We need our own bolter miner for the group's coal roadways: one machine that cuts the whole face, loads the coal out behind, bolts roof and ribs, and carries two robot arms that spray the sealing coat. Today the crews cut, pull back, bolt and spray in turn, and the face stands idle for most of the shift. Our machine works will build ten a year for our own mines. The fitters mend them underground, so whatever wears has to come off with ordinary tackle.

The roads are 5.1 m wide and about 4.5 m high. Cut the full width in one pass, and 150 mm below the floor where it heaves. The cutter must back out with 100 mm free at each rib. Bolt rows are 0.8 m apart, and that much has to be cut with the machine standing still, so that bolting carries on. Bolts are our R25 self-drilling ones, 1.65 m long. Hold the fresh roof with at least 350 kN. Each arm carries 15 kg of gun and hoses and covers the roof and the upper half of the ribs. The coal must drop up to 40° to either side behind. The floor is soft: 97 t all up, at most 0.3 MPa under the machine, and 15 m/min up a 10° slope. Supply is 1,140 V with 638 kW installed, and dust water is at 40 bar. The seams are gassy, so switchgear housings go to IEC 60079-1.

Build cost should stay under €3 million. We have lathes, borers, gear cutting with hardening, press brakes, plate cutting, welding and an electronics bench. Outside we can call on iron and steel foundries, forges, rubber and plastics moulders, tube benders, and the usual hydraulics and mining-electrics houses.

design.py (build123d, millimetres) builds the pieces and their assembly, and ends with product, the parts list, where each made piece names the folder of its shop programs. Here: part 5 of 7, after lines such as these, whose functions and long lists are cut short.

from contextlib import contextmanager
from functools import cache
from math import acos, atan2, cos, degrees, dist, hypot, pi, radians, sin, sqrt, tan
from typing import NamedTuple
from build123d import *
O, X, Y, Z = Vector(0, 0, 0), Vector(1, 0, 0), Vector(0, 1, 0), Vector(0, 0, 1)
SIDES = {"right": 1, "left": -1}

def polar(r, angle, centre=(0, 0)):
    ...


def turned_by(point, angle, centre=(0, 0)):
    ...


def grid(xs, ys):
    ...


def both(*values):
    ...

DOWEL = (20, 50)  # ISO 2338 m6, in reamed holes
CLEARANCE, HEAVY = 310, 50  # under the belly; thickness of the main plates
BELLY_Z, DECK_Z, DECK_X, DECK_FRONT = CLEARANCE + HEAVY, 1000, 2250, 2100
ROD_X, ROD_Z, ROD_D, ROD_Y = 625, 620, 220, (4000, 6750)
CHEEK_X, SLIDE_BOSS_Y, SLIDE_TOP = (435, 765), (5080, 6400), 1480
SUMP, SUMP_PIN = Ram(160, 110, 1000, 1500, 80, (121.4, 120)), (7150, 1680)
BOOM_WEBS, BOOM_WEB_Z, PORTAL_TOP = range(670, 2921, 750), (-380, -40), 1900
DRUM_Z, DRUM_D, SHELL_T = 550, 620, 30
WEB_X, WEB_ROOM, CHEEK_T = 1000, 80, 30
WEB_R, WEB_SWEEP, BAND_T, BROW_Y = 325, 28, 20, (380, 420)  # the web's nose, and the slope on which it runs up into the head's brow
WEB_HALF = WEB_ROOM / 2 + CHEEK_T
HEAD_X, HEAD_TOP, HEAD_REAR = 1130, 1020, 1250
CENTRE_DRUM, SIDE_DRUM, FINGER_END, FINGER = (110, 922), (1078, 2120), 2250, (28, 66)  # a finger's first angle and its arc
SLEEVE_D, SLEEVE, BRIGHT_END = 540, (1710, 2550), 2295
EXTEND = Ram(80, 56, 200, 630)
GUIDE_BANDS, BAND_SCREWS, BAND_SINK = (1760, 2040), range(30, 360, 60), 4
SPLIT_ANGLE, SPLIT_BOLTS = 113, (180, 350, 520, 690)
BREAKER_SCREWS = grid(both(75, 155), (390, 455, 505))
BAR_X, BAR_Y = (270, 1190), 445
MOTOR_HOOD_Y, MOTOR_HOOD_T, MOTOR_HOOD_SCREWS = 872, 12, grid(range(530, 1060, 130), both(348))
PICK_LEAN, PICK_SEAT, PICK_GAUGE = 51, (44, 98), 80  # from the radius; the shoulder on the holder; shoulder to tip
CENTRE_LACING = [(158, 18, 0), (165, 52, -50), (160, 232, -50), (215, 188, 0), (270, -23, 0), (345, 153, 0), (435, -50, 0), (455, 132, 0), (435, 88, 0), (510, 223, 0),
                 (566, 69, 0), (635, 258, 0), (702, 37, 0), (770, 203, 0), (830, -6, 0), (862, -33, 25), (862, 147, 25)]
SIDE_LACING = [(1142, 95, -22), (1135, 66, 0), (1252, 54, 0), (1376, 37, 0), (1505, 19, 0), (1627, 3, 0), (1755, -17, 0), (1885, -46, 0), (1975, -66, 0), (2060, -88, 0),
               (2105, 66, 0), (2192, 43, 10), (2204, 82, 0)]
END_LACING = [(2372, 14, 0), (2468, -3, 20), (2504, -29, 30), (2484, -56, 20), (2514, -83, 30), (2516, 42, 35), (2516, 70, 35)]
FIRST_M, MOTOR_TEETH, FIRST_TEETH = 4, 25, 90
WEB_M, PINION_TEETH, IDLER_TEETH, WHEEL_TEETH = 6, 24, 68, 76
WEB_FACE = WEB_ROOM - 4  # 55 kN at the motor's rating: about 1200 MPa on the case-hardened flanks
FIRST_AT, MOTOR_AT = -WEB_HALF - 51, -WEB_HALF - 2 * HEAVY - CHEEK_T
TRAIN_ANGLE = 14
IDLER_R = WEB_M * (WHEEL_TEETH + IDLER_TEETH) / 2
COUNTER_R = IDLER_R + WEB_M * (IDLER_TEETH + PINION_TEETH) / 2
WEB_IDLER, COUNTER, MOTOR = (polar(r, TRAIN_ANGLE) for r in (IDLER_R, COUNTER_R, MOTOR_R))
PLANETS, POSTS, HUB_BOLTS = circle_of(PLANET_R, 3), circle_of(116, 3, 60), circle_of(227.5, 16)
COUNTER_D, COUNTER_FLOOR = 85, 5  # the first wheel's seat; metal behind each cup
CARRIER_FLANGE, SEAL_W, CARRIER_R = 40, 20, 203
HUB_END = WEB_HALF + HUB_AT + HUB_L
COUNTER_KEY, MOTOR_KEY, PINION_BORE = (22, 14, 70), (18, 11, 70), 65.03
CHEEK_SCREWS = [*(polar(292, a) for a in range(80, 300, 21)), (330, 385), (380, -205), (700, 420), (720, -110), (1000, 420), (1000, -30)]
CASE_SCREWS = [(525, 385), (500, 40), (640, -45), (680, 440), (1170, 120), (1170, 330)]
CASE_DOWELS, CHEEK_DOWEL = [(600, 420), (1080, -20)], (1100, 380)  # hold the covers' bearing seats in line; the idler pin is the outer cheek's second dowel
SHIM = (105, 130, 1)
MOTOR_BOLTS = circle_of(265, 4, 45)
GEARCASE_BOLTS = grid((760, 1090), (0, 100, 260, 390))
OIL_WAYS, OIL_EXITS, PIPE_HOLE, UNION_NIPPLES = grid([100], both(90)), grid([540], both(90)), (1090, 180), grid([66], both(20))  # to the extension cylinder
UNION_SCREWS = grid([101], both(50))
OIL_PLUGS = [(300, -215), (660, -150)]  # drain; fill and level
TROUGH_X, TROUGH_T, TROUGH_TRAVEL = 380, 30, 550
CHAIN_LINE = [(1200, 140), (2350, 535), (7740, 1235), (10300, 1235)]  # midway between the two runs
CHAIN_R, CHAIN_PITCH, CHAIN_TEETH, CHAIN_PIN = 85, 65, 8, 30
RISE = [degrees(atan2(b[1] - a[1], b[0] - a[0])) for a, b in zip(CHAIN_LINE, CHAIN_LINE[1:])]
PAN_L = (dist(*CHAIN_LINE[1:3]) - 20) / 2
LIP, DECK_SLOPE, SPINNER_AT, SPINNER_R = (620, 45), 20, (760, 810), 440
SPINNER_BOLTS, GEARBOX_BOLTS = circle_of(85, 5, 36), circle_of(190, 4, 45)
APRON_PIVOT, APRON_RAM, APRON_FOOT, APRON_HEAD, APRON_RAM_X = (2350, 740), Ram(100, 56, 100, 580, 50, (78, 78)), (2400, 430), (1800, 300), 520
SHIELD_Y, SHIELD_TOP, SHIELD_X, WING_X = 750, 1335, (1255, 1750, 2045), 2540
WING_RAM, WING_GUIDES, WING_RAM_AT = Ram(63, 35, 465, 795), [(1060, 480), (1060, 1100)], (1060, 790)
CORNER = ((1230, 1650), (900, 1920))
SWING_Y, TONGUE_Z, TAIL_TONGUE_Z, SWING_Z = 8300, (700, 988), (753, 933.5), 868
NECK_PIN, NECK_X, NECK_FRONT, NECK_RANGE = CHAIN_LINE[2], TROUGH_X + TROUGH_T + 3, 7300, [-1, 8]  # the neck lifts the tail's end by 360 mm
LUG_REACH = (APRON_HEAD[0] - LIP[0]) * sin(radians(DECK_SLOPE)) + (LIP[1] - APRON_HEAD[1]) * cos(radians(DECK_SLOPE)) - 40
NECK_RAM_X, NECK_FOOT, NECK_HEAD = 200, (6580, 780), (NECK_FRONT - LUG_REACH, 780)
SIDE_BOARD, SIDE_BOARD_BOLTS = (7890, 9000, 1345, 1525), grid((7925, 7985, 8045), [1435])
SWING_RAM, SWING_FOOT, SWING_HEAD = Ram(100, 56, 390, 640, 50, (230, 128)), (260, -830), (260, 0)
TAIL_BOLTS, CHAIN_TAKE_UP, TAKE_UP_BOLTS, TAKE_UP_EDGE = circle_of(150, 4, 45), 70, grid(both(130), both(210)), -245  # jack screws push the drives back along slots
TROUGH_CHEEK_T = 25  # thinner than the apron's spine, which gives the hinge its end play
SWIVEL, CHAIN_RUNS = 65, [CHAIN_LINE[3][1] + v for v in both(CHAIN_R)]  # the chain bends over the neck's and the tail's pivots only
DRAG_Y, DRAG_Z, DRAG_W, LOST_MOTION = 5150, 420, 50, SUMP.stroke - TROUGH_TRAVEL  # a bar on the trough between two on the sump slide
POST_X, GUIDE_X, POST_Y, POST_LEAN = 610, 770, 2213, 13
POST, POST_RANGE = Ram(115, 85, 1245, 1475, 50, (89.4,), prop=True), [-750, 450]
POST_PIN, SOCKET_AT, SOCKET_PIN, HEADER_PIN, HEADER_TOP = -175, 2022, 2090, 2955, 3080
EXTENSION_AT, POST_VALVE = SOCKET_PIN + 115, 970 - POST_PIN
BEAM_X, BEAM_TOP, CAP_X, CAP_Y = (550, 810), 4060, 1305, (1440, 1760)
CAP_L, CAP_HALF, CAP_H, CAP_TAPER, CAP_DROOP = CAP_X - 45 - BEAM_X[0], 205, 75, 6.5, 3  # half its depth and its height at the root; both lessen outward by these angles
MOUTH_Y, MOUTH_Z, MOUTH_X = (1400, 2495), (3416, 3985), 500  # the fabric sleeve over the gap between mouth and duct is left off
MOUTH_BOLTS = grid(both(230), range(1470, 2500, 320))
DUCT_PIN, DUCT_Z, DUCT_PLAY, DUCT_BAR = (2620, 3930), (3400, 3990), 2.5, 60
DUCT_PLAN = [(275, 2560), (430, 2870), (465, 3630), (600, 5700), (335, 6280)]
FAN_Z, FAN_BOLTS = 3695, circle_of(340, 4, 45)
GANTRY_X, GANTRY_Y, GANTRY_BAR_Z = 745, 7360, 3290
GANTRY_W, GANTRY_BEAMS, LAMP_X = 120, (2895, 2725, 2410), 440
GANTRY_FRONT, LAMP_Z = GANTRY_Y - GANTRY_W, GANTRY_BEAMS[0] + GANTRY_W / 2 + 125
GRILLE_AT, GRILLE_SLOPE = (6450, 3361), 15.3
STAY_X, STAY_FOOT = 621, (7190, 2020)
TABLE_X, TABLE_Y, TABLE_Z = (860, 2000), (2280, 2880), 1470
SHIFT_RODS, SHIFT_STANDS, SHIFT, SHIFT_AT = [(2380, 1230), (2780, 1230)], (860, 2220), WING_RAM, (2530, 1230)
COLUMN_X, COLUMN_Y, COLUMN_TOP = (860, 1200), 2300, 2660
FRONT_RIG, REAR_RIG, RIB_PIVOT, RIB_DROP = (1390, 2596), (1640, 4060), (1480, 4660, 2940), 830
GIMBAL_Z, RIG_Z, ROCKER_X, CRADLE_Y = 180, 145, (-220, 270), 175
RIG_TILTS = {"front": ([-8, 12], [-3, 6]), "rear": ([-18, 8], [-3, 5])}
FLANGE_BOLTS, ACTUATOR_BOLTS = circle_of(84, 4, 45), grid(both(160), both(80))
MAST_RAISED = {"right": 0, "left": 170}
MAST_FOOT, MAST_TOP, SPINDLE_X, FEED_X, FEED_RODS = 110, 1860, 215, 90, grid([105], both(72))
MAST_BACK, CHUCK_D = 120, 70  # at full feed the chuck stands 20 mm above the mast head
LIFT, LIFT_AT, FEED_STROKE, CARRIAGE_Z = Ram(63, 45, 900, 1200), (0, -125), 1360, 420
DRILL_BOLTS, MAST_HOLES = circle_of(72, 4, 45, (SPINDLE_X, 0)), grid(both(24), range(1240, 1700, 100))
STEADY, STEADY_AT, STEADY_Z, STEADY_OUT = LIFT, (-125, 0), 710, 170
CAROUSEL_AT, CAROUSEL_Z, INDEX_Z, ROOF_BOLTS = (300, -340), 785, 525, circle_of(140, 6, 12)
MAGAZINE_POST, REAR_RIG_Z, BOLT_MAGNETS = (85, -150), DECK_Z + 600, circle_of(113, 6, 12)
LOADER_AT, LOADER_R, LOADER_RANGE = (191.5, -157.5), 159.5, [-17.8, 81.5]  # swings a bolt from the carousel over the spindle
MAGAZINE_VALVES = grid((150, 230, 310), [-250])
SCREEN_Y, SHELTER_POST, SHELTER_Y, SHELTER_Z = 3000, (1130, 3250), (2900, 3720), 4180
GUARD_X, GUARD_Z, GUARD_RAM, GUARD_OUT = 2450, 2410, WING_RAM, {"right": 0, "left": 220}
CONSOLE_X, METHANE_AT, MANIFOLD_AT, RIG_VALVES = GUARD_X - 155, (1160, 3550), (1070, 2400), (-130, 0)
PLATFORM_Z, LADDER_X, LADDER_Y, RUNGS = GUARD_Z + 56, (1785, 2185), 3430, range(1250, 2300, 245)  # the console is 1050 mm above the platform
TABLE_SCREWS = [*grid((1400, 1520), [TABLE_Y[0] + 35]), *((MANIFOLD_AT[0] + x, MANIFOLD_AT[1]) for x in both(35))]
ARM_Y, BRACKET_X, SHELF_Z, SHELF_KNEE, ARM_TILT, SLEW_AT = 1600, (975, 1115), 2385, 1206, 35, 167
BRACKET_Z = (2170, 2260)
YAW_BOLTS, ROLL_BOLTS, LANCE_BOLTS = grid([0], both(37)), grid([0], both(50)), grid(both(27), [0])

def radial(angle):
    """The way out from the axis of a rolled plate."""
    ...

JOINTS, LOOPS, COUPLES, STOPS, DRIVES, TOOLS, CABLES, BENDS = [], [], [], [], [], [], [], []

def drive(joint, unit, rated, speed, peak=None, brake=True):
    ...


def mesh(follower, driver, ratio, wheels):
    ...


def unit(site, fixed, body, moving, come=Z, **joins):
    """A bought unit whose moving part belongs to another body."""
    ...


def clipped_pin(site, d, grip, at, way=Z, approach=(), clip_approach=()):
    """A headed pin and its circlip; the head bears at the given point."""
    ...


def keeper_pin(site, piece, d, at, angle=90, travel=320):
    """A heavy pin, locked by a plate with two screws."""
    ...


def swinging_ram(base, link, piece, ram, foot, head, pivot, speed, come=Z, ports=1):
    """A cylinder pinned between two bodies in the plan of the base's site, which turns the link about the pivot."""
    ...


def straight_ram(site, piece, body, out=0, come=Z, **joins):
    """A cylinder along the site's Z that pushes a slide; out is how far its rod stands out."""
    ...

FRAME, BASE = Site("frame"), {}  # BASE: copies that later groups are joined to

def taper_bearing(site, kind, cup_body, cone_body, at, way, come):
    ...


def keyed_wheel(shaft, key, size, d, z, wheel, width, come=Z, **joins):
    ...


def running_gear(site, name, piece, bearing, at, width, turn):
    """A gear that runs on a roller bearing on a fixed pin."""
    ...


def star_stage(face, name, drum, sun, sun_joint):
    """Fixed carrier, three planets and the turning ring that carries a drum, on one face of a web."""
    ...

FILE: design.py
def gearcase(head, hand):
    web = head.sub(X * WEB_X, X)
    train = web.sub(turn=TRAIN_ANGLE)
    with head.aside(f"{hand} gearcase", X):
        inner = web.put("Inner cheek", Z * -WEB_HALF)
        frames = [web.put("Web frame", Z * (-WEB_ROOM / 2), weld=inner)]
        frames += [web.put("Web frame", weld=frames)]
        band = web.put("Web band", z=Y, come=(-1, 0.05, 0), weld=[inner, *frames])
        web.put("Web comb", Z * (-HEAVY / 2), turn=WEB_SWEEP, come=-X, weld=band)
        first = web.put("Case frame", Z * (-WEB_HALF - HEAVY), come=-Z, weld=inner)
        second = web.put("Case frame", Z * (-WEB_HALF - 2 * HEAVY), come=-Z, weld=first)
        head.put("Gearcase foot", Y * HEAD_REAR, -Y, come=Y, weld=[inner, *frames, first, second])
        web.put("Dowel 20x50", (*CHEEK_DOWEL, (WEB_ROOM - DOWEL[1]) / 2), press=frames[1])
        web.bring([web.set("Dowel 20x50", (*at, MOTOR_AT + CHEEK_T - DOWEL[1] / 2), press=second) for at in CASE_DOWELS], -Z)
        train.put("Idler pin", X * IDLER_R)
        idler = running_gear(train, f"{hand} web idler", "Web idler", "Idler bearing", X * IDLER_R, WEB_FACE, 180 / IDLER_TEETH)
        sun_site = train.joint("hinge", f"{hand} sun")
        with web.aside(sun_site.body, Z):
            sun = sun_site.put("Sun shaft")
            wheel = sun_site.put("Web wheel", Z * (-WEB_FACE / 2))
            for way in (Z, -Z):
                sun_site.put("Sun collar", way * (WEB_FACE / 2), way, press=sun)
        counter = train.sub(X * COUNTER_R).joint("hinge", f"{hand} countershaft")
        pinion = counter.put("Countershaft")
        first_wheel = keyed_wheel(counter, "Counter key", COUNTER_KEY, COUNTER_D, FIRST_AT, "First wheel", 80, -Z, press=pinion)
        taper_bearing(counter, "Counter", "boom", counter.body, Z * (WEB_HALF - COUNTER_FLOOR), -Z, Z)
        web.flipped().put("Outer cheek", Z * -WEB_HALF, come=-Z)
        web.screws("Screw M16x50", CHEEK_SCREWS, WEB_HALF - 17)
        train.screws("Bolt M16x30", OIL_PLUGS, WEB_HALF)
        train.bring([train.set("Pipe gland", (*at, WEB_HALF)) for at in OIL_EXITS], Z)
        taper_bearing(counter, "Counter", "boom", counter.body, Z * (MOTOR_AT + COUNTER_FLOOR + SHIM[2]), Z, -Z)
        web.put("Bearing shim", (*COUNTER, MOTOR_AT + COUNTER_FLOOR), come=-Z)
        web.put("Motor plate", Z * MOTOR_AT, come=-Z)
        web.screws("Screw M16x70", CASE_SCREWS, MOTOR_AT, -Z)
        seat = web.sub((*MOTOR, MOTOR_AT))
        rotor = seat.sub(turn=TRAIN_ANGLE).joint("hinge", f"{hand} cutter rotor")
        with web.aside(f"{hand} cutter motor", -Z):
            motor = seat.bring([seat.set("Cutter motor"), rotor.set("Cutter rotor")], Z)
            motor_pinion = keyed_wheel(rotor, "Motor key", MOTOR_KEY, 65, 79, "Motor pinion", 82)
            rotor.put("Circlip 65", Z * 120.1, come=Z * 20, snap=motor[1])
        seat.screws("Bolt M24x55", MOTOR_BOLTS, -30, -Z)
        web.joint("hinge", f"{hand} drum", Z * 200)
        star_stage(train.sub(Z * -WEB_HALF, -Z), f"{hand} inner", "drum", sun, sun_site.body)
        star_stage(train.sub(Z * WEB_HALF), f"{hand} outer", f"{hand} drum", sun, sun_site.body)
    head.sub(z=-Y).screws("Bolt M24x80", GEARCASE_BOLTS, -HEAD_REAR - HEAVY, -Z)
    mesh(f"{hand} web idler", sun_site.body, -WHEEL_TEETH / IDLER_TEETH, (idler, wheel))
    mesh(counter.body, f"{hand} web idler", -IDLER_TEETH / PINION_TEETH, (pinion, idler))
    mesh(rotor.body, counter.body, -FIRST_TEETH / MOTOR_TEETH, (motor_pinion, first_wheel))
    return motor


def holders(drum, lacing, shell, d=DRUM_D, piece="Heavy pick holder"):
    """Welds the holders on a shell and gives the seat of each pick."""
    seats = []
    for x, angle, skew in lacing:
        out, ahead = Vector(0, *polar(1, 180 - angle)), Vector(0, *polar(1, 270 - angle))
        foot, under = drum.sub(X * x + out * (d / 2), out, ahead, skew), shell
        if d < DRUM_D:
            under = foot.put("Pedestal", come=Z * 200, weld=shell)
        holder = foot.put(piece, Z * ((DRUM_D - d) / 2), come=Z * 200, weld=under)
        seats.append((foot.sub((PICK_SEAT[0], 0, PICK_SEAT[1] + (DRUM_D - d) / 2), (sin(radians(PICK_LEAN)), 0, cos(radians(PICK_LEAN)))), holder))
    return seats


def picks(seats):
    for seat, holder in seats:
        seat.put("Pick", come=Z * 70, press=holder)  # a spring sleeve grips the bore and lets the pick spin


def two_starts(lacing):
    return [(x, angle + half, skew) for half in (0, 180) for x, angle, skew in lacing]


def half_shell(drum, start, bar, **joins):
    edge, middle = Vector(0, *polar(1, 180 - start)), Vector(0, *polar(1, 90 - start))
    shell = drum.put("Centre shell", z=middle, x=edge if edge.cross(X).dot(middle) > 0 else -edge, **joins)
    for way in (edge, -edge):
        normal = X.cross(way)
        drum.put(bar, middle * (0 if normal.dot(middle) > 0 else 30), normal, X, come=way, weld=shell)
    picks(holders(drum, [p for p in CENTRE_LACING if (p[1] - start) % 360 < 180], shell, piece="Pick holder"))


def centre_drum(head):
    """One half of each shell is welded on the spool; the other is bolted on once the spool sits between the hubs."""
    drum = head.joint("hinge", "drum", axis=X)
    end = WEB_X - HUB_END - 80
    drive("drum", gearcase(head, "right"), 100000, 150, 200000, brake=False)  # the torque of both cutter motors; the right one is named
    with head.aside("spool", -X):
        spool = drum.put("Spool tube", X * -end, X)
        for s in SIDES.values():
            axle = drum.side(s).sub(z=X, turn=TRAIN_ANGLE)
            seats = [axle.put("Spool ring", Z * 130, weld=spool), axle.put("Drive disc", Z * end, weld=spool)]
            axle.put("Hub spacer", Z * (end + 40), weld=seats[1])
            half_shell(drum.side(s), SPLIT_ANGLE, "Tapped split bar", weld=seats)
    gearcase(head.side(-1), "left")
    edge, middle = Vector(0, *polar(1, -SPLIT_ANGLE)), Vector(0, *polar(1, 270 - SPLIT_ANGLE))
    for hand, s in SIDES.items():
        d = drum.side(s)
        for y, z in (turned_by(p, TRAIN_ANGLE) for p in HUB_BOLTS):
            d.put("Bolt M20x110", (end, y, z), -X, come=[X * (-end - 50), Vector(0, -z, y) * (2 if z > 0 else -2)])
        with d.aside(f"{hand} half shell", middle):
            half_shell(d, SPLIT_ANGLE - 180, "Split bar")
        d.bring([d.set("Bolt M24x55", X * x + edge * r + middle * 30, middle) for x in SPLIT_BOLTS for r in both(338)], middle * 60)


def outer_drum(head, hand):
    drum = head.on(f"{hand} drum")
    axle, start = drum.sub(z=X, turn=TRAIN_ANGLE), WEB_X + HUB_END
    end = drum.joint("slide", f"{hand} drum end", X * SIDE_DRUM[1], X, [-EXTEND.stroke, 0])
    finger = Vector(0, *polar(1, 180 - FINGER[0] - FINGER[1] / 2))
    seat = axle.on("boom").sub(Z * (start + 20))
    union = unit(seat, "Union stator", drum.body, "Union rotor")  # its stubs float in the oil ways on O-rings
    seat.screws("Screw M8x20", UNION_SCREWS, 10)
    with drum.aside(drum.body, X):
        bulkhead = axle.put("Drive disc", Z * (start + 40), press=union[1])
        axle.put("Hub spacer", Z * start, come=-Z, weld=bulkhead)
        pipe = axle.put("Drive tube", Z * (start + 80), weld=bulkhead)
        for x in both(125):
            axle.put("Drive key", (x, 0, start + 130), weld=pipe)
        shell = drum.put("Side shell", z=finger, x=X.cross(finger), come=X, weld=bulkhead)
        axle.put("Centring ring", Z * (SIDE_DRUM[0] + CARRIER_FLANGE + 30), come=-Z, weld=shell)
        seats = holders(drum, two_starts(SIDE_LACING), shell)
        wall = drum.sub(z=finger, x=X.cross(finger))
        for y in GUIDE_BANDS:
            wall.put("Guide band", Y * y, come=Y)
            for a in BAND_SCREWS:
                wall.put("Screw M10x35", Y * y + radial(a) * (DRUM_D / 2 - BAND_SINK), radial(a), come=radial(a) * 50)
        picks(seats)
        drive(end.body, straight_ram(axle.sub(Z * (start + 80)), "Shift cylinder", end.body, EXTEND.stroke), EXTEND.push, 30)
        axle.screws("Screw M12x55", grid([0], both(0.35 * EXTEND.bore)), start + 40, -Z)
    axle.screws("Bolt M20x110", HUB_BOLTS, start + 80)
    axle, tip = axle.on(end.body), start + 80 + EXTEND.closed + EXTEND.stroke
    with end.aside(end.body, X):
        bright = axle.put("Bright sleeve", Z * SLEEVE[0])
        axle.put("Key plate", Z * (SLEEVE[0] + 60), come=-Z, weld=bright)
        shell = axle.put("End shell", Z * BRIGHT_END, weld=bright)
        axle.put("End disc", Z * tip, weld=shell)
        picks(holders(end, two_starts(END_LACING), shell, SLEEVE_D))
    axle.screws("Bolt M24x55", [(0, 0)], tip + 30)


def cutter_head(face):
    boom = FRAME.on("boom")
    head = boom.sub(Z * DRUM_Z)
    roof = boom.put("Head roof", Z * HEAD_TOP, weld=face)
    boom.put("Head wall", x=Y, come=-Y, weld=roof)
    head.put("Head brow", Y * BROW_Y[1], -Y, weld=roof)
    legs = [boom.side(s).put("Guard leg", X * 360, X, come=Z, weld=roof) for s in SIDES.values()]
    for s in SIDES.values():
        b = boom.side(s)
        bar = b.sub((BAR_X[0], BAR_Y, HEAD_TOP + 75), X)
        pipe = bar.put("Spray bar", come=Y, weld=roof)
        bar.put("Bar end", Z * -10, come=Y, weld=pipe)
        b.put("Bar horn", (BAR_X[1] + 10, BAR_Y - 20, HEAD_TOP + 75), -Y, come=X, weld=bar.put("Bar end", Z * (BAR_X[1] - BAR_X[0]), weld=pipe))
        bar.put("Spray nozzle", Z * (BAR_X[1] - BAR_X[0] + 10))
        b.put("Bar visor", (0, BAR_Y, HEAD_TOP + 120), weld=pipe)
        bar.bring([bar.set("Spray nozzle", (-45, -8, z), -X) for z in (80, 460, 840)], -X)
    boom.put("Hose guard", (0, 590, 1175), (0, *polar(1, 112)), weld=legs)
    centre_drum(head)
    for hand, s in SIDES.items():
        outer_drum(head.side(s), hand)
        hood = boom.side(s).sub((0, MOTOR_HOOD_Y, HEAD_TOP + 30))
        hood.put("Motor hood")
        hood.screws("Screw M10x35", MOTOR_HOOD_SCREWS, MOTOR_HOOD_T)
    with head.aside("core breaker", [Y * -200, Z * 1500]):
        flange = head.put("Breaker flange", Y * 380, -Y)
        band = head.put("Breaker band", x=-Y, come=-Y, weld=head.put("Breaker neck", X * -25, X, come=-Y, weld=flange))
        head.put("Breaker comb", X * 10, -X, -Y, come=-Y, weld=band)
    head.sub(z=-Y).screws("Screw M16x50", BREAKER_SCREWS, -369)


def chain_run(site, k):
    return site.sub((0, *CHAIN_LINE[k]), (0, *polar(1, 90 + RISE[k])))


def drag_bar(site, x, y, on, come=X):
    return site.put("Flat rib", (x + 10, y - DRAG_W / 2, DRAG_Z), come=come, weld=on)


def conveyor():
    """The conveyor skids on the frame; the sump slide takes it along over the last 550 mm of each stroke."""
    slide = FRAME.joint("slide", "sump", (ROD_X, SLIDE_BOSS_Y[0], ROD_Z), -Y, [0, SUMP.stroke])
    trough = slide.joint("slide", "conveyor", (TROUGH_X - 40, 5000, BELLY_Z), -Y, [-LOST_MOTION, 0], after={"sump": LOST_MOTION})
    with trough.aside("trough", -Y):
        floors = [chain_run(trough, 1).put("Trough floor", (0, 10 + k * PAN_L, CHAIN_R - 51)) for k in range(2)]
        across = []
        for s in SIDES.values():
            t = trough.side(s)
            cheek = t.put("Trough cheek", X * TROUGH_X, X, weld=[floors[0], *across[:1]])
            side = t.put("Trough side", X * TROUGH_X, X, weld=[cheek, *floors, *across])
            across = across or [*(chain_run(trough, 1).put("Trough floor", (0, 10 + k * PAN_L, -CHAIN_R - 51), come=-X, weld=side) for k in range(2)),
                                trough.put("Neck web", (0, NECK_FOOT[0] - LUG_REACH, -130), -Y, come=-X, weld=side)]
            BASE["drag bar"] = drag_bar(t, TROUGH_X + TROUGH_T, DRAG_Y, side)
            t.put("Skid bar", (TROUGH_X - 25, 3150, BELLY_Z + 16), Y, come=-Z, weld=side)
            bracket = t.put("Tension block", (TROUGH_X + TROUGH_CHEEK_T + 100, APRON_FOOT[0] + LUG_REACH + HEAVY, 520), -Y, Z, come=X, weld=cheek)
            for x in (-70, 40):
                t.put("Apron lug", (APRON_RAM_X + x, *APRON_FOOT), X, turn=-90, come=-Y, weld=bracket)
        swivel = neck(trough, across[-1])
        for s in SIDES.values():
            guide = FRAME.side(s).put("Skid bar", (TROUGH_X - 135.3, 2880, BELLY_Z + 16.1), Y, come=-Z, weld=BASE["belly"])
            FRAME.side(s).put("Skid bar", (TROUGH_X - 80, 2880, BELLY_Z + 48.2), Y, weld=guide)
    apron(trough)
    tail(swivel)
    run = trough.sub(z=X)
    run.bring([run.set("Flight chain"), *(run.on(swivel.body).set("Neck chain", Y * z) for z in CHAIN_RUNS), run.on("tail").set("Tail chain")], "wound")


def neck(trough, web):
    """The short length of trough that two cylinders lift, and on which the tail swings."""
    body = trough.joint("hinge", "tail lift", (0, *NECK_PIN), X, NECK_RANGE)
    swivel = body.sub(Y * SWING_Y)
    with body.aside("neck", Y):
        front = body.put("Neck web", Y * (NECK_FRONT + HEAVY), -Y)
        across = [swivel.put("Trough tongue", Z * z, come=Y, weld=front) for z in TONGUE_Z]
        sides = [body.put("Neck side", X * NECK_X, X, weld=across)]
        tables = [swivel.put("Turntable", Z * (z - 51), come=Y, weld=sides) for z in CHAIN_RUNS]
        sides += [body.side(-1).put("Neck side", X * NECK_X, X, weld=[*across, *tables])]
        for s, side in zip(SIDES.values(), sides):
            for z, table in zip(CHAIN_RUNS, tables):
                swivel.side(s).put("Chain guide", Z * (z - 21), come=Y, weld=[table, side])
            body.side(s).put("Board packer", X * (NECK_X - 40), X, come=Z, weld=side)
        plan = swivel.sub(Z * SWING_Z)
        drive("tail", *swinging_ram(plan, "tail", "Swing cylinder", SWING_RAM, SWING_FOOT, SWING_HEAD, (0, 0), 8, Y))
        clipped_pin(plan, SWING_RAM.pin, 338, (*SWING_FOOT, TONGUE_Z[0] - SWING_Z), -Z)
    for s in SIDES.values():
        clipped_pin(body.side(s), 50, 63, (NECK_X + TROUGH_T, *NECK_PIN), X)
        plan = trough.side(s).sub(X * NECK_RAM_X, X)
        for z in (-70, 40):
            plan.put("Apron lug", (*NECK_FOOT, z), turn=90, come=-Y, weld=web)
            plan.on(body.body).put("Apron lug", (*NECK_HEAD, z), turn=-90, come=-Y, weld=front)
        pair, torque, speed = swinging_ram(plan, body.body, "Apron cylinder", APRON_RAM, NECK_FOOT, NECK_HEAD, NECK_PIN, 3, -Y)
        for site, at in ((plan, NECK_FOOT), (plan.on(body.body), NECK_HEAD)):
            clipped_pin(site, APRON_RAM.pin, 140, (*at, -70), -Z, [Y * -600], [Y * -600])
    drive(body.body, pair, 2 * torque, speed)  # both cylinders; one is named
    return swivel


def apron(trough):
    body = trough.joint("hinge", "apron", (0, *APRON_PIVOT), -X, [-3, 6], after={"boom": 15})
    deck = body.sub((0, *LIP), (0, *polar(1, 90 + DECK_SLOPE)))
    with body.aside("apron", -Y):
        lip = deck.put("Apron lip", Z * -40)
        spines = [body.side(s).put("Apron spine", X * TROUGH_X, X, weld=lip) for s in SIDES.values()]
        chain_run(body, 0).put("Throat floor", Z * (CHAIN_R - 51), weld=spines)
        for (hand, s), spine in zip(SIDES.items(), spines):
            a, d = body.side(s), deck.side(s)
            floor = d.put("Apron deck", Z * -40, come=X, weld=[spine, lip])
            hinge = a.put("Apron hinge", (TROUGH_X + TROUGH_T, *APRON_PIVOT), X, weld=spine)
            for x in (-70, 40):
                a.put("Apron lug", (APRON_RAM_X + x, *APRON_HEAD), X, turn=DECK_SLOPE, come=-Z, weld=floor)
            wall = a.put("Apron wall", X * CORNER[0][0], X, come=Z, weld=floor)
            back = a.put("Apron back", Y * (CORNER[1][1] + 25), -Y, come=Z, weld=[floor, spine])
            run = Vector(*CORNER[1]) - Vector(*CORNER[0])
            a.put("Apron corner", CORNER[0], run.cross(Z), run, come=Z, weld=[floor, wall, back])
            ribs = [a.put("Shield rib", X * x, X, come=Z, weld=floor) for x in (1820, 2000)]
            shield = a.flipped().put("Shield plate", z=Y, come=-Y, weld=[wall, *ribs])
            for at in WING_GUIDES:
                a.put("Wing guide", (1802, *at), X, weld=ribs)
            slope = Vector(SHIELD_X[1] - SHIELD_X[0] - 4.3, SHIELD_Y + 11 - 990).normalized()
            a.sub((SHIELD_X[1], SHIELD_Y + 11, 1045), slope.cross(Z), slope).put("Large lashing point", (-235, 0, 10), come=Z * 100, weld=shield)
            a.put("Apron bush", (TROUGH_X + TROUGH_T + 2.7, *APRON_PIVOT), X, press=hinge)  # stands proud as the thrust face for the head of the pin
            plan = trough.side(s).sub(X * APRON_RAM_X, X)
            pair, torque, speed = swinging_ram(plan, "apron", "Apron cylinder", APRON_RAM, APRON_FOOT, APRON_HEAD, APRON_PIVOT, 3, -Y)
            clipped_pin(plan.on("apron"), APRON_RAM.pin, 140, (*APRON_HEAD, 70))
            seat = d.sub((*SPINNER_AT, -40))
            spinner = seat.joint("hinge", f"{hand} spinner", axis=-Z)
            drive(spinner.body, unit(seat, "Spinner drive", spinner.body, "Spinner output", -Z), 7200, 270, 14000, brake=False)
            seat.screws("Bolt M20x55", GEARBOX_BOLTS, -30, -Z)
            with seat.aside(spinner.body, Z):
                spinner.put("Spinner star", Z * 70, weld=spinner.put("Spinner disc", Z * 45))
            spinner.screws("Bolt M20x55", SPINNER_BOLTS, 70)
            wing(a, hand)
        axle = body.sub((0, *CHAIN_LINE[0]), X)
        unit(axle, "Foot axle", axle.joint("hinge", "foot roller").body, "Foot roller", -Y)
        for way in (Z, -Z):
            axle.screws("Bolt M24x55", [(0, 0)], way.Z * (TROUGH_X + TROUGH_T), way)
    for s in SIDES.values():
        clipped_pin(trough.side(s), 80, 83, (TROUGH_X + 83, *APRON_PIVOT), X, [Y * 200, Z * 2000])
        clipped_pin(trough.side(s), APRON_RAM.pin, 140, (APRON_RAM_X + 70, *APRON_FOOT), X)
    drive("apron", pair, 2 * torque, speed)  # both cylinders; one is named


def wing(a, hand):
    w = a.joint("slide", f"{hand} wing", (1900, *WING_GUIDES[0]), X, [-WING_RAM.stroke, 0])
    seat = a.sub((SHIELD_X[0], *WING_RAM_AT), X)
    drive(w.body, straight_ram(seat, "Side cylinder", w.body, WING_RAM.stroke), WING_RAM.push, 60)
    seat.screws("Screw M12x40", grid([0], both(0.35 * WING_RAM.bore)), -25, -Z)
    with w.aside(w.body, X):
        leaf = w.put("Wing plate", Y * SHIELD_Y, -Y)
        w.put("Wing flange", X * (WING_X - 25), X, weld=leaf)
        front = w.sub(Y * (SHIELD_Y - 25), -Y)
        hang = front.sub((2255, 1150, 0), (-0.36, -0.93, 0), (0.93, -0.36, 0))
        hang.put("Wing chain", (0, 34, 14), come=Y, weld=[hang.put("Chain lug", Z * z, come=Y, weld=leaf) for z in (-20, 578)])  # shackled to its lugs
        front.put("Small lashing point", (2095, 1175, 0), come=Z * 100, weld=leaf)
        w.bring([w.set("Wing bar", (WING_X - 25, *at), -X) for at in WING_GUIDES], -X)
        w.sub(z=X).screws("Bolt M24x55", WING_GUIDES, WING_X)
    w.sub(z=X).screws("Screw M16x50", [WING_RAM_AT], WING_X)


def tail(swivel):
    body = swivel.joint("hinge", "tail", Z * SWING_Z, Z, [-45, 45])
    whole = FRAME.on("tail")
    axle = whole.sub((0, *CHAIN_LINE[3]), X)
    shaft = axle.joint("hinge", "flight chain", axis=-Z)
    with body.aside("tail", Y):
        floor = body.put("Tail floor", Z * (CHAIN_RUNS[1] - 51))
        sides = [whole.put("Tail side", X * TROUGH_X, X, weld=floor)]
        tongues = [body.put("Tail tongue", Z * z, come=-X, weld=sides) for z in TAIL_TONGUE_Z]
        pan = body.put("Tail floor", Z * (CHAIN_RUNS[0] - 51), come=-X, weld=sides)
        with axle.aside("tail shaft", -Z):
            shaft.put("Chain sprocket", press=shaft.put("Tail shaft"))
        sides += [whole.side(-1).put("Tail side", X * TROUGH_X, X, weld=[floor, pan, *tongues])]
        keepers = [whole.side(s).put("Board keeper", Y * (SWING_Y + 320), -Y, come=Z, weld=side) for s, side in zip(SIDES.values(), sides)]
        for z, way, tongue in zip(TAIL_TONGUE_Z, (-Z, Z), tongues):
            body.put("Plain bush", Z * (z - 2.9 * (way.Z < 0)), come=way * 60, press=tongue)  # the lower one stands proud and takes the weight
        for s, side in zip(SIDES.values(), sides):
            slide = whole.side(s).sub((TROUGH_X + TROUGH_T, *CHAIN_LINE[3]), X)
            jacks = [slide.sub((TAKE_UP_EDGE, z, 22), -X, Z) for z in both(TAKE_UP_BOLTS[0][1])]
            for jack in jacks:
                jack.put("Take up block", Z * 10, come=X, weld=side)
            slide.put("Take up plate")
            slide.screws("Bolt M24x55", TAKE_UP_BOLTS, 25)
            for jack in jacks:
                jack.screws("Bolt M20x110", [(0, 0)], 110)
            motor = unit(slide.sub(Z * 25), "Conveyor drive", shaft.body, "Conveyor output")
            slide.screws("Bolt M24x300", TAIL_BOLTS, 25 + 276)
    drive(shaft.body, motor, 2800, 1410, 5600, brake=False)  # both gear motors; one is named
    keeper_pin(swivel.sub(Z * TONGUE_Z[0], -Z), "Heavy pin", 100, (0, 0, 0), 90, 410)
    clipped_pin(body, SWING_RAM.pin, 231, (*SWING_HEAD, TAIL_TONGUE_Z[0]), -Z)
    for s, side, keeper in zip(SIDES.values(), sides, keepers):
        wall = FRAME.on(swivel.body).side(s).sub(X * (NECK_X - 50), X)
        board = wall.put("Side board", come=X)
        wall.bring([wall.set("Clamp tab", (*at, -10)) for at in SIDE_BOARD_BOLTS], Y)
        wall.screws("Bolt M10x30", SIDE_BOARD_BOLTS, -10, -Z)
        BENDS.extend([[board, side], [board, keeper]])


def post_site(s):
    return FRAME.side(s).sub((POST_X, POST_Y, DECK_Z), (0, *polar(1, 90 + POST_LEAN)))


def canopy():
    post_site(1).joint("slide", "canopy", (GUIDE_X - POST_X, 0, 1200), span=POST_RANGE)
    top = FRAME.on("canopy")
    for hand, s in SIDES.items():
        p, moving = post_site(s), post_site(s).on("canopy")
        for y in (-45, 70):
            p.put("Post lug", (0, y, POST_PIN), -Y, come=Z, weld=BASE[hand]["side"])
        pair = straight_ram(p.sub(Z * POST_PIN, x=-Y), "Post cylinder", "canopy", SOCKET_PIN - POST_PIN - POST.closed)
        clipped_pin(p, POST.pin, 140, (0, 70, POST_PIN), Y, [Z * 4000], [Y * -70, Z * 4000])
        foot = p.put("Guide foot", (GUIDE_X - POST_X, 0, -500), come=Y * 250, weld=BASE[hand]["side"])
        p.put("Canopy guide rod", (GUIDE_X - POST_X, 0, -450), weld=foot)
        with p.aside(f"{hand} post extension", Z):
            socket = moving.put("Post socket", Z * SOCKET_AT)
            moving.put("Post extension", Z * EXTENSION_AT, weld=moving.put("Socket cone", Z * (SOCKET_AT + 240), weld=socket))
        clipped_pin(moving, POST.pin, 126, (-63, 0, SOCKET_PIN), -X)
        with p.aside(f"{hand} guide tube", Z):
            pipe = moving.put("Guide tube", (GUIDE_X - POST_X, 0, 450))
            moving.put("Curtain bracket", (GUIDE_X - POST_X + 38.5, 0, 2860), X, -Y, weld=pipe)
    drive("canopy", pair, 2 * POST.push, 80)  # both posts; one is named
    with post_site(1).aside("canopy", Z):
        roof = top.put("Canopy roof")
        hangers = [top.put("Mouth hanger", X * x, X, come=-Z, weld=roof) for x in (-170, 160)]
        lid = top.put("Mouth top", Z * MOUTH_Z[1], come=-Z, weld=hangers)
        for s in SIDES.values():
            c, p = top.side(s), post_site(s).on("canopy")
            beam = c.put("Canopy beam", X * BEAM_X[0], X, weld=roof)
            header = p.put("Header", Z * (HEADER_TOP - HEAVY), come=-Z, weld=beam)
            for y in (-43, 63):
                p.put("Header lug", (0, y, HEADER_PIN), -Y, come=-Z, weld=header)
            cap = c.sub((BEAM_X[0], sum(CAP_Y) / 2, BEAM_TOP + 10))
            floor = cap.put("Cap floor", Z * -10, weld=[beam, c.put("Canopy wedge", X * BEAM_X[1], X, weld=header)])
            ribs = [cap.sub((2, v * (CAP_HALF - 14), 0), turn=-v * CAP_TAPER).put("Cap rib", Y * 10, -Y, come=Z, weld=floor) for v in (-1, 1)]
            slope = cap.sub(Z * CAP_H, (sin(radians(CAP_DROOP)), 0, cos(radians(CAP_DROOP))))
            slope.put("Wing guide", (CAP_L + 48.5, -120, -45), Y, come=X, weld=[slope.put("Cap plate", weld=ribs), floor])
            p.put("Canopy nozzle", (80, -100, HEADER_TOP - HEAVY), -Z, come=Z * -40)
        chains = [top.put("Mouth chain", (x, MOUTH_Y[0] + 25, MOUTH_Z[0] + 7), come=-Z, weld=lid) for x in both(115)]
        top.put("Mouth floor", Z * (MOUTH_Z[0] - 10), come=-Z, weld=chains)
        for s in SIDES.values():
            top.side(s).put("Mouth wall", come=Y)
        for z, way in zip(MOUTH_Z, (Z, -Z)):
            top.bring([top.set("Clamp tab", (*at, z + 8 * way.Z), way) for at in MOUTH_BOLTS], way * 60)
            top.screws("Bolt M10x30", MOUTH_BOLTS, z + 18 * way.Z, way)
    for s, (d, x) in grid(SIDES.values(), ((POST.pin, 0), (25, GUIDE_X - POST_X))):
        clipped_pin(post_site(s).on("canopy"), d, 126, (x, -63, HEADER_PIN), -Y)
    duct(top)

def duct(top):
    body = top.joint("hinge", "duct", (0, *DUCT_PIN), X, [-6, 11])
    LOOPS.append({"between": ["duct", "frame"], "type": "slot", "at": (0, GANTRY_Y, GANTRY_BAR_Z), "axis": X, "along": Y})
    end_y = DUCT_PLAN[-1][1] + 25
    inside, (high, middle, low) = GANTRY_X - GANTRY_W / 2, GANTRY_BEAMS
    legs = [FRAME.put("Gantry beam", (x, GANTRY_Y, PORTAL_TOP + 40), weld=BASE["portal"]) for x in both(GANTRY_X)]
    for z in GANTRY_BEAMS:
        FRAME.put("Gantry beam", (-inside - GANTRY_W, GANTRY_FRONT, z), X, Y if z == high else -Y, come=Y * -60, weld=legs)
    FRAME.bring([FRAME.set("Floodlight", (x, GANTRY_FRONT, high + GANTRY_W / 2)) for x in both(LAMP_X)], Z)
    FRAME.put("Radio receiver", (-LAMP_X, GANTRY_FRONT, low - GANTRY_W / 2), -Z, come=[Z * -20, Y * 400])
    with body.aside("duct", Y):
        floor = body.put("Duct floor", Z * DUCT_Z[0])
        walls = [body.side(s).flipped().put("Duct side", z=Y, come=-Z, weld=floor) for s in SIDES.values()]
        roof = body.put("Duct floor", Z * (DUCT_Z[1] - 5), weld=walls)
        collar = body.put("Duct collar", Y * DUCT_PLAN[0][1], -Y, weld=[floor, roof, *walls])
        end = body.put("Duct end", Y * end_y, -Y, come=Y, weld=[floor, roof, *walls])
        for y in (3660, 4050):
            body.put("Duct band", (0, y, DUCT_Z[0] - 6), X, come=-Z, weld=floor)
        runners = [body.side(s).put("Duct runner", X * 380, X, weld=end) for s in SIDES.values()]
        body.put("Duct grille", (0, *GRILLE_AT), (0, *polar(1, 90 - GRILLE_SLOPE)), come=-Z, weld=runners)
        body.put("Duct boss", (0, *DUCT_PIN), X, weld=walls)
        FRAME.put("Gantry bar", (-inside, GANTRY_Y, GANTRY_BAR_Z), X, weld=legs)
    seat = body.sub((0, end_y, FAN_Z), Y)
    drive("fan", unit(seat, "Scrubber", seat.joint("hinge", "fan", Z * 450).body, "Scrubber impeller"), 72, 17500, 150, brake=False)
    for at in FAN_BOLTS:
        seat.screws("Screw M16x50", [at], 20, approach=[Vector(*at) * 0.1, Z * 6000])
    way = Vector(0, *DUCT_PIN) - Vector(0, *STAY_FOOT)
    for hand, s in SIDES.items():
        f = FRAME.side(s)
        foot = f.joint("hinge", f"{hand} stay foot", (STAY_X, *STAY_FOOT), X, [-15, 15])
        head = foot.joint("slide", f"{hand} stay head", Vector(STAY_X, *STAY_FOOT) + way / 2, way.normalized(), [-420, 290])
        LOOPS.append({"between": [head.body, "duct"], "at": f.point(STAY_X, *DUCT_PIN), "axis": X})
        with f.aside(f"{hand} stay", [X * 260, Z * 6000]):
            foot.put("Guide tube", Vector(STAY_X, *STAY_FOOT) + way.normalized() * (HEADER_PIN - 450), -way, way.cross(X))
            head.put("Stay sleeve", (STAY_X, *DUCT_PIN), -way, come=way)
        for x in (-63, 43):
            f.put("Stay lug", (STAY_X + x, *STAY_FOOT), X, come=Z * 200, weld=BASE["portal"])
        clipped_pin(f, 25, 126, (STAY_X + 63, *STAY_FOOT), X, [Y * -80, Z * 6000])
        body.side(s).put("Shoulder screw", (BEAM_X[0] - DUCT_PLAY, *DUCT_PIN), X, come=X * 160)


def drill_rig(site, name, cradle, raised=0, magazine=False):
    """A two-stage rig: the mast rises on its post, and the carriage feeds along the mast."""
    mast = site.sub(Z * raised).joint("slide", name + " lift", Z * 1000, span=[-raised, LIFT.stroke - raised])
    feed = mast.joint("slide", name + " feed", (*FEED_RODS[0], CARRIAGE_Z), span=[0, FEED_STROKE])
    ends = [*FEED_RODS, (FEED_X, 0)]
    foot = site.put("Rig foot", Z * -15, come=-Y, weld=cradle)
    site.put("Rig post", Z * 25, weld=foot)
    site.put("Valve block", (*RIG_VALVES, 25))
    ram = site.sub((*LIFT_AT, 25), turn=180)
    drive(mast.body, straight_ram(ram, "Lift cylinder", mast.body, raised), LIFT.low_push, 150)
    ram.screws("Screw M12x55", grid([0], both(0.35 * LIFT.bore)), -40, -Z)
    with site.aside(mast.body, Z):
        pipe = mast.put("Mast", Z * MAST_FOOT)
        shoe = mast.put("Mast shoe", Z * (MAST_FOOT - TROUGH_T), come=-Z, weld=pipe)
        head = mast.put("Mast head", Z * MAST_TOP, weld=pipe)
        mast.put("Mast back", Y * (MAST_BACK + 12), -Y, come=Y, weld=[shoe, head])
        mast.put("Cylinder lug", Z * (25 + LIFT.closed), turn=90, come=-Y, weld=pipe)
        if magazine:
            roof_steady(mast, name, pipe, STEADY_OUT - raised)
        with site.aside(feed.body, X):
            carriage = feed.put("Feed carriage", Z * CARRIAGE_Z)
            feed.bring([feed.set("Feed bush", (*at, CARRIAGE_Z - 30), press=carriage) for at in FEED_RODS], -Z)
            seat = feed.sub((SPINDLE_X, 0, CARRIAGE_Z))
            drive(name + " spindle", unit(seat, "Drill head", seat.joint("hinge", name + " spindle").body, "Drill spindle", -Z), 350, 3300, brake=False)
            feed.screws("Screw M12x55", DRILL_BOLTS, CARRIAGE_Z + TROUGH_T)
            drive(feed.body, feed.bring([mast.set("Feed cylinder", (FEED_X, 0, MAST_FOOT)), feed.set("Feed runner", (FEED_X, 0, CARRIAGE_Z - 90))], -X), 20000, 200)
            feed.screws("Screw M12x55", grid([FEED_X + 37], both(22)), CARRIAGE_Z + TROUGH_T)
            mast.bring([mast.set("Feed rod", (*at, MAST_FOOT)) for at in FEED_RODS], Z)
        mast.screws("Screw M16x50", ends, MAST_TOP + TROUGH_T)
        mast.screws("Screw M16x50", ends, MAST_FOOT - TROUGH_T, -Z)
    mast.screws("Screw M16x50", [LIFT_AT], 25 + LIFT.closed + 25)
    if magazine:
        post = site.put("Magazine post", (*MAGAZINE_POST, 25), come=-Y, weld=foot)
        bolt_magazine(site.sub(Z * raised), name, post)


def roof_rig(base, bench, hand, row, facing=1, **words):
    """A rig on its gimbal: one actuator pitches a rocker, on which a second tilts the rig sideways."""
    name, (tilt, pitch), (inner, outer) = f"{hand} {row} rig", RIG_TILTS[row], ROCKER_X
    centre = base.sub(Z * GIMBAL_Z)
    rocker = centre.joint("hinge", name + " pitch", X * outer, X, pitch)
    cradle = rocker.joint("hinge", name + " tilt", Y * 100, Y, tilt)
    pad = base.sub(X * (outer + TROUGH_T + 170), turn=90)
    pad.put("Tilt seat", Z * TROUGH_T, weld=pad.put("Tilt seat", weld=bench))
    centre.put("Heavy lug", X * (inner - 83), X, come=Z * 400, weld=base.put("Yoke washer", X * (inner - 85), come=Z * 400, weld=bench))
    with base.aside(name + " gimbal", [Z * 400, X * 100, Z * 5000]):
        floor = rocker.put("Tilt seat", (0, CRADLE_Y - 170, -150))
        for x, way in ((outer, X), (inner - TROUGH_T, -X)):
            rocker.put("Rig cradle", X * x, X, turn=180, come=way, weld=floor)
        axle = centre.sub(X * (outer + TROUGH_T), X)
        drive(rocker.body, unit(axle, "Tilt actuator", rocker.body, "Tilt flange"), 6000, 10)
        axle.on(rocker.body).screws("Screw M16x50", FLANGE_BOLTS, -TROUGH_T, -Z)
    pad.screws("Bolt M20x55", ACTUATOR_BOLTS, GIMBAL_Z - 95)
    clipped_pin(centre, 80, 83, X * inner, X)
    axle = rocker.sub(Y * CRADLE_Y, -Y)
    drive(cradle.body, unit(axle, "Tilt actuator", cradle.body, "Tilt flange", Y), 6000, 20)
    rocker.sub(Y * (CRADLE_Y - 170)).screws("Bolt M20x55", ACTUATOR_BOLTS, -95)
    foot = cradle.sub(Z * RIG_Z).side(facing)
    with base.aside(name, [Y * 20, Z * 5000]):
        drill_rig(foot, name, cradle.put("Rig cradle", Y * (CRADLE_Y + TROUGH_T), -Y), **words)
    axle.on(cradle.body).screws("Screw M16x50", FLANGE_BOLTS, -TROUGH_T, -Z)
    BASE[name, "gimbal"] = centre, rocker, foot


def roof_steady(mast, name, pipe, out):
    mast.put("Cylinder lug", Z * (STEADY_Z - 25), come=-X, weld=pipe)
    seat = mast.sub((*STEADY_AT, STEADY_Z))
    steady = seat.joint("slide", name + " steady", Z * STEADY.closed, span=[-out, STEADY.stroke - out])
    drive(steady.body, straight_ram(seat.sub(turn=-90), "Lift cylinder", steady.body, out), STEADY.low_push, 100)
    seat.screws("Screw M12x40", grid(both(0.35 * STEADY.bore), [0]), -25, -Z)
    BASE[name] = steady.sub(Z * (STEADY.closed + out))


def bolt_magazine(site, name, post):
    """Carousel and loader stay down while the mast rises, so the spare bolts keep clear of the roof."""
    front = site.sub(Y * (MAGAZINE_POST[1] - 30), -Y)
    frame = front.put("Magazine frame", weld=post)
    site.put("Carousel arm", Z * INDEX_Z, come=-Y, weld=[post, frame])
    site.bring([site.set("Valve block", (*at, INDEX_Z), -Z) for at in MAGAZINE_VALVES], Z * -60)
    seat, index = site.sub((*CAROUSEL_AT, CAROUSEL_Z)), site.sub((*CAROUSEL_AT, INDEX_Z + 25), turn=90)
    wheel = seat.joint("hinge", name + " carousel", Z * 12)
    drive(wheel.body, unit(index, "Gerotor motor", wheel.body, "Gerotor flange"), 80, 30)
    index.screws("Screw M8x20", ROLL_BOLTS, 10)
    flange = index.on(wheel.body).put("Shaft flange", Z * 172)
    index.on(wheel.body).screws("Screw M8x20", LANCE_BOLTS, 182)
    site.put("Carousel arm", Z * CAROUSEL_Z, come=-Y, weld=post)
    stand = site.sub((*LOADER_AT, CAROUSEL_Z + 25), turn=90)
    loader = stand.joint("hinge", name + " loader", Z * 150, span=LOADER_RANGE)
    drive(loader.body, unit(stand, "Gerotor motor", loader.body, "Gerotor flange"), 80, 60)
    stand.screws("Screw M8x20", ROLL_BOLTS, 10)
    with stand.aside(loader.body, Z):
        shaft = loader.put("Loader shaft", Z * 214, weld=loader.put("Shaft flange", Z * 172))
        for z in (360, 800):
            loader.put("Loader finger", Z * z, turn=-90, weld=shaft)
            loader.sub(turn=-90).put("Gripper magnet", (LOADER_R, 27, z + 15))
    loader.screws("Screw M8x20", LANCE_BOLTS, 182)
    site.put("Carousel ring", Z * MAST_TOP, weld=post)
    with seat.aside(wheel.body, Z):
        shaft = index.on(wheel.body).put("Carousel shaft", Z * 214, weld=flange)
        wheel.put("Carousel disc", Z * 40, turn=30, come=-Z, weld=shaft)
        for z in (220, MAST_TOP - CAROUSEL_Z - 90):
            wheel.put("Carousel disc", Z * z, weld=shaft)
        for at, back in zip(ROOF_BOLTS, BOLT_MAGNETS):
            magnet = wheel.put("Gripper magnet", (*back, 245), x=(-at[1], at[0]), come=[Z * 60, Vector(*at) * 3])
            wheel.put("Roof bolt", (*at, 65), come=at, magnet=magnet)


def drill_group(f, hand):
    deck = BASE[hand]["front"]
    table = f.joint("slide", f"{hand} drill shift", (1200, *SHIFT_RODS[0]), X, [0, SHIFT.stroke])
    start = SHIFT_STANDS[0] + TROUGH_T
    with f.aside(table.body, Z):
        top = table.put("Drill table", Z * (TABLE_Z - TROUGH_T))
        for x in (1070, 1180, 1300, 1560):
            table.put("Flat rib", (x, TABLE_Y[0] + 5, TABLE_Z - TROUGH_T - 25), Y, come=-Z, weld=top)
        face = table.put("Column face", Y * (COLUMN_Y + 20), -Y, come=Z, weld=top)
        sides = [table.put("Column side", X * x, X, come=Z, weld=[top, face]) for x in (COLUMN_X[0] + 35, COLUMN_X[0] + 120)]
        table.put("Column cap", Z * COLUMN_TOP, weld=[face, *sides])
        table.put("Hose bulkhead", (COLUMN_X[1] - 40, COLUMN_Y - 20, 1727), come=-Y, weld=face)
        arm_bracket(table, face)
        for site in (table.sub(X * (start + 20), X), table.sub((start + SHIFT.closed + HEAVY, sum(TABLE_Y), 0), -X, -Y)):
            web = site.put("Hanger", come=-Y, weld=top)
            site.bring([site.set("Plain bush", at, press=web) for at in SHIFT_RODS], Z * -80)
        f.bring([f.set("Shift rod", (start, *at), X) for at in SHIFT_RODS], -X)
        seat = f.sub((start, *SHIFT_AT), X, -Z)
        drive(table.body, straight_ram(seat, "Side cylinder", table.body, come=-Z), SHIFT.push, 80)
        seat.on(table.body).screws("Screw M16x70", [(0, 0)], SHIFT.closed + HEAVY)
        for x, way in zip(SHIFT_STANDS, (-Z, Z)):
            f.sub(z=X).put("Shift stand", Z * x, come=way, weld=deck)
            f.sub(z=X).screws("Bolt M24x55", SHIFT_RODS, x + TROUGH_T * (way.Z > 0), way)
        seat.screws("Screw M12x55", grid([0], both(0.35 * SHIFT.bore)), -TROUGH_T, -Z)
        table.bring([table.set("Bulkhead union", (COLUMN_X[1] + x, COLUMN_Y - 55, 1752)) for x in range(0, 160, 36)], Z * 130)
        table.put("Drag chain", Y * (TABLE_Y[0] + 35), -Y)
        table.put("Drill manifold", (*MANIFOLD_AT, TABLE_Z), come=Y)
        table.screws("Screw M12x55", TABLE_SCREWS, TABLE_Z - TROUGH_T, -Z)
        valve_bank(table.sub((1040, COLUMN_Y + 80, COLUMN_TOP + 25)))
    roof_rig(table.sub((*FRONT_RIG, TABLE_Z)), top, hand, "front", raised=MAST_RAISED[hand], magazine=True)
    pad = BASE[f"{hand} front rig"]
    pad.put("Roof pad")
    pad.screws("Screw M16x50", [(0, 0)], 25)
    return table


def valve_bank(seat):
    seat.put("Valve bank")
    seat.screws("Screw M12x40", grid(both(95), [0]), 15)


def arm_bracket(table, face):
    inner = table.put("Bracket side", X * (BRACKET_X[0] - 25), X, come=-Y, weld=face)
    ribs = [table.put("Bracket rib", Y * y, -Y, come=X, weld=inner) for y in range(ARM_Y - 135, COLUMN_Y - 200, 190)]
    outer = table.put("Bracket side", X * BRACKET_X[1], X, weld=[face, *ribs])
    top = table.put("Bracket top", Z * BRACKET_Z[1], come=-Y, weld=[face, inner, outer])
    beam = table.put("Bracket side", (BRACKET_X[0] - 48, 0, 2 * BRACKET_Z[1] + 20), -X, Y, come=-Y, weld=[face, top])
    cheeks = [table.put("Shelf cheek", Y * (ARM_Y + y), -Y, come=Z, weld=top) for y in (-133, 158)]
    table.put("Arm shelf", Y * ARM_Y, weld=[beam, *cheeks])


def second_row(f, hand):
    """The rear roof rig and the rib rig."""
    deck = BASE[hand]["front"]
    bench = f.sub((*REAR_RIG, REAR_RIG_Z))
    legs = [bench.put("Rig bench", (0, y, (DECK_Z - REAR_RIG_Z - TROUGH_T) / 2), -Y, come=Z, weld=deck) for y in (-160, 230)]
    roof_rig(bench, bench.put("Rig bench", Z * -TROUGH_T, weld=legs), hand, "rear", -1)
    seat = f.sub((RIB_PIVOT[0], RIB_PIVOT[1] + 170, RIB_PIVOT[2] - 150))
    seat.put("Tilt seat", turn=180, weld=f.put("Tilt stand", (RIB_PIVOT[0], RIB_PIVOT[1] + 170, DECK_Z), weld=deck))
    axle = f.sub(RIB_PIVOT, Y, -X)
    cradle = axle.joint("hinge", f"{hand} rib tilt", span=[0, 100], after={"canopy": POST_RANGE[1]})
    with f.aside(f"{hand} rib rig", Z):
        arm = cradle.put("Rib cradle", Z * -TROUGH_T)
        drive(cradle.body, unit(axle, "Tilt actuator", cradle.body, "Tilt flange"), 6000, 20)
        cradle.screws("Screw M16x50", FLANGE_BOLTS, -TROUGH_T, -Z)
        drill_rig(f.on(cradle.body).sub(Vector(RIB_PIVOT) - (0, CRADLE_Y + TROUGH_T, RIB_DROP)), f"{hand} rib rig", arm)
    seat.screws("Bolt M20x55", ACTUATOR_BOLTS, 55)


def platform(f, hand, bearers):
    """The operator's floor under the shelter roof, with its rails and a ladder from the deck."""
    deck = BASE[hand]["front"]
    inner = f.put("Guard post", (SHELTER_POST[0] + 95, SHELTER_Y[1] - 30, DECK_Z), come=[Z * 900, X * 3000], weld=deck)
    floor = f.put("Platform floor", Z * PLATFORM_Z, come=X, weld=[*bearers, inner])
    f.put("Guard post", (LADDER_X[0] - 30, SHELTER_Y[1] - 30, DECK_Z), come=X, weld=[deck, floor])
    with f.aside(f"{hand} ladder", X):
        sides = [f.put("Guard post", (LADDER_X[0] - 30, LADDER_Y + 30, DECK_Z), weld=[deck, floor])]
        treads = f.bring([f.set("Side step", (sum(LADDER_X) / 2, LADDER_Y, z), turn=90, weld=sides) for z in RUNGS], X)
        f.put("Guard post", (LADDER_X[1] + 30, LADDER_Y + 30, DECK_Z), come=X, weld=[deck, floor, *treads])
    for y in (SCREEN_Y + 45, SHELTER_Y[1] - 20):
        f.put("Handrail", (1290, y, PLATFORM_Z + 10), -Y, come=[Z * 300, X * 3000], weld=floor)


def shelter(f, hand):
    deck, out, inside = BASE[hand]["front"], GUARD_OUT[hand], SHELTER_POST[0] + 125
    screen = f.put("Screen", Y * SCREEN_Y, -Y, come=Z, weld=deck)
    post = f.put("Shelter post", (*SHELTER_POST, DECK_Z), weld=deck)
    roof = f.put("Shelter roof", X * 1550, x=Y, weld=post)
    f.put("Methane sensor", (*METHANE_AT, SHELTER_Z), -Z, come=Z * -100)
    f.put("Gusset", (inside, SHELTER_POST[1] - 20, SHELTER_Z), Y, come=X, weld=[post, roof])
    guide = f.put("Guard sleeve", (inside, SHELTER_POST[1], GUARD_Z), X, weld=post)
    seat = f.sub((GUARD_X - GUARD_RAM.closed, SHELTER_POST[1] - STEADY_AT[0], GUARD_Z), X, -Z)
    f.put("Cylinder lug", (GUARD_X - GUARD_RAM.closed - 25, SHELTER_POST[1], GUARD_Z), X, -Y, weld=guide)
    guard = f.sub(X * out).joint("slide", f"{hand} rib guard", (1800, SHELTER_POST[1], GUARD_Z), X, [-out, GUARD_RAM.stroke - out])
    drive(guard.body, straight_ram(seat, "Side cylinder", guard.body, out), GUARD_RAM.low_push, 80)
    seat.screws("Screw M12x40", grid([0], both(0.35 * GUARD_RAM.bore)), -25, -Z, approach=[Y * 150, Z * 2000])
    platform(f, hand, [screen, post, guide])
    with f.aside(guard.body, X):
        sill = guard.put("Guard sill", X * GUARD_X, X)
        guard.put("Guard beam", (GUARD_X, SHELTER_POST[1], GUARD_Z), -X, weld=sill)
        posts = [guard.put("Guard post", (GUARD_X - 30, y, GUARD_Z - 70), come=-X, weld=sill) for y in (SHELTER_Y[0] + 140, SHELTER_Y[1] - 100)]
        guard.put("Rib guard", weld=[sill, *posts])
        guard.put("Guard shield", Y * (SHELTER_Y[0] + 176), -Y, come=-X, weld=posts[0])
        guard.put("Platform leaf", X * GUARD_X, x=Y, come=-X, weld=sill)
        console = guard.sub((CONSOLE_X, SHELTER_Y[0] + 170, 3525), -Y)
        console.put("Drill console")
        console.screws("Screw M12x40", grid([0], both(55)), -6, -Z)
    seat.on(guard.body).screws("Screw M16x50", [(0, 0)], GUARD_RAM.closed + out + 25)


def cheeks(link, piece, half, weld):
    """The two side plates of a link, one the mirror image of the other."""
    return [site.put(piece, Z * half, weld=weld) for site in (link, link.flipped())]


def pivot_boss(link, boss, bush, sides, half):
    link.put(bush, Z * (-half - 0.5), press=link.put(boss, Z * -half, weld=sides))


def arm_joint(joint, base, link, piece, ram, foot, head, pivot, grips, speed, come=Y * -130, ports=1):
    """Pins a cylinder between two links; head is given in the plan of the second."""
    tip = [(link.point(*head) - base.origin).dot(axis) for axis in base.axes[:2]]
    drive(joint.body, *swinging_ram(base, link.body, piece, ram, foot, tip, pivot, speed, come, ports))
    clipped_pin(base, ram.pin, grips[0], (*foot, grips[0] / 2))
    clipped_pin(link, ram.pin, grips[1], (*head, grips[1] / 2))
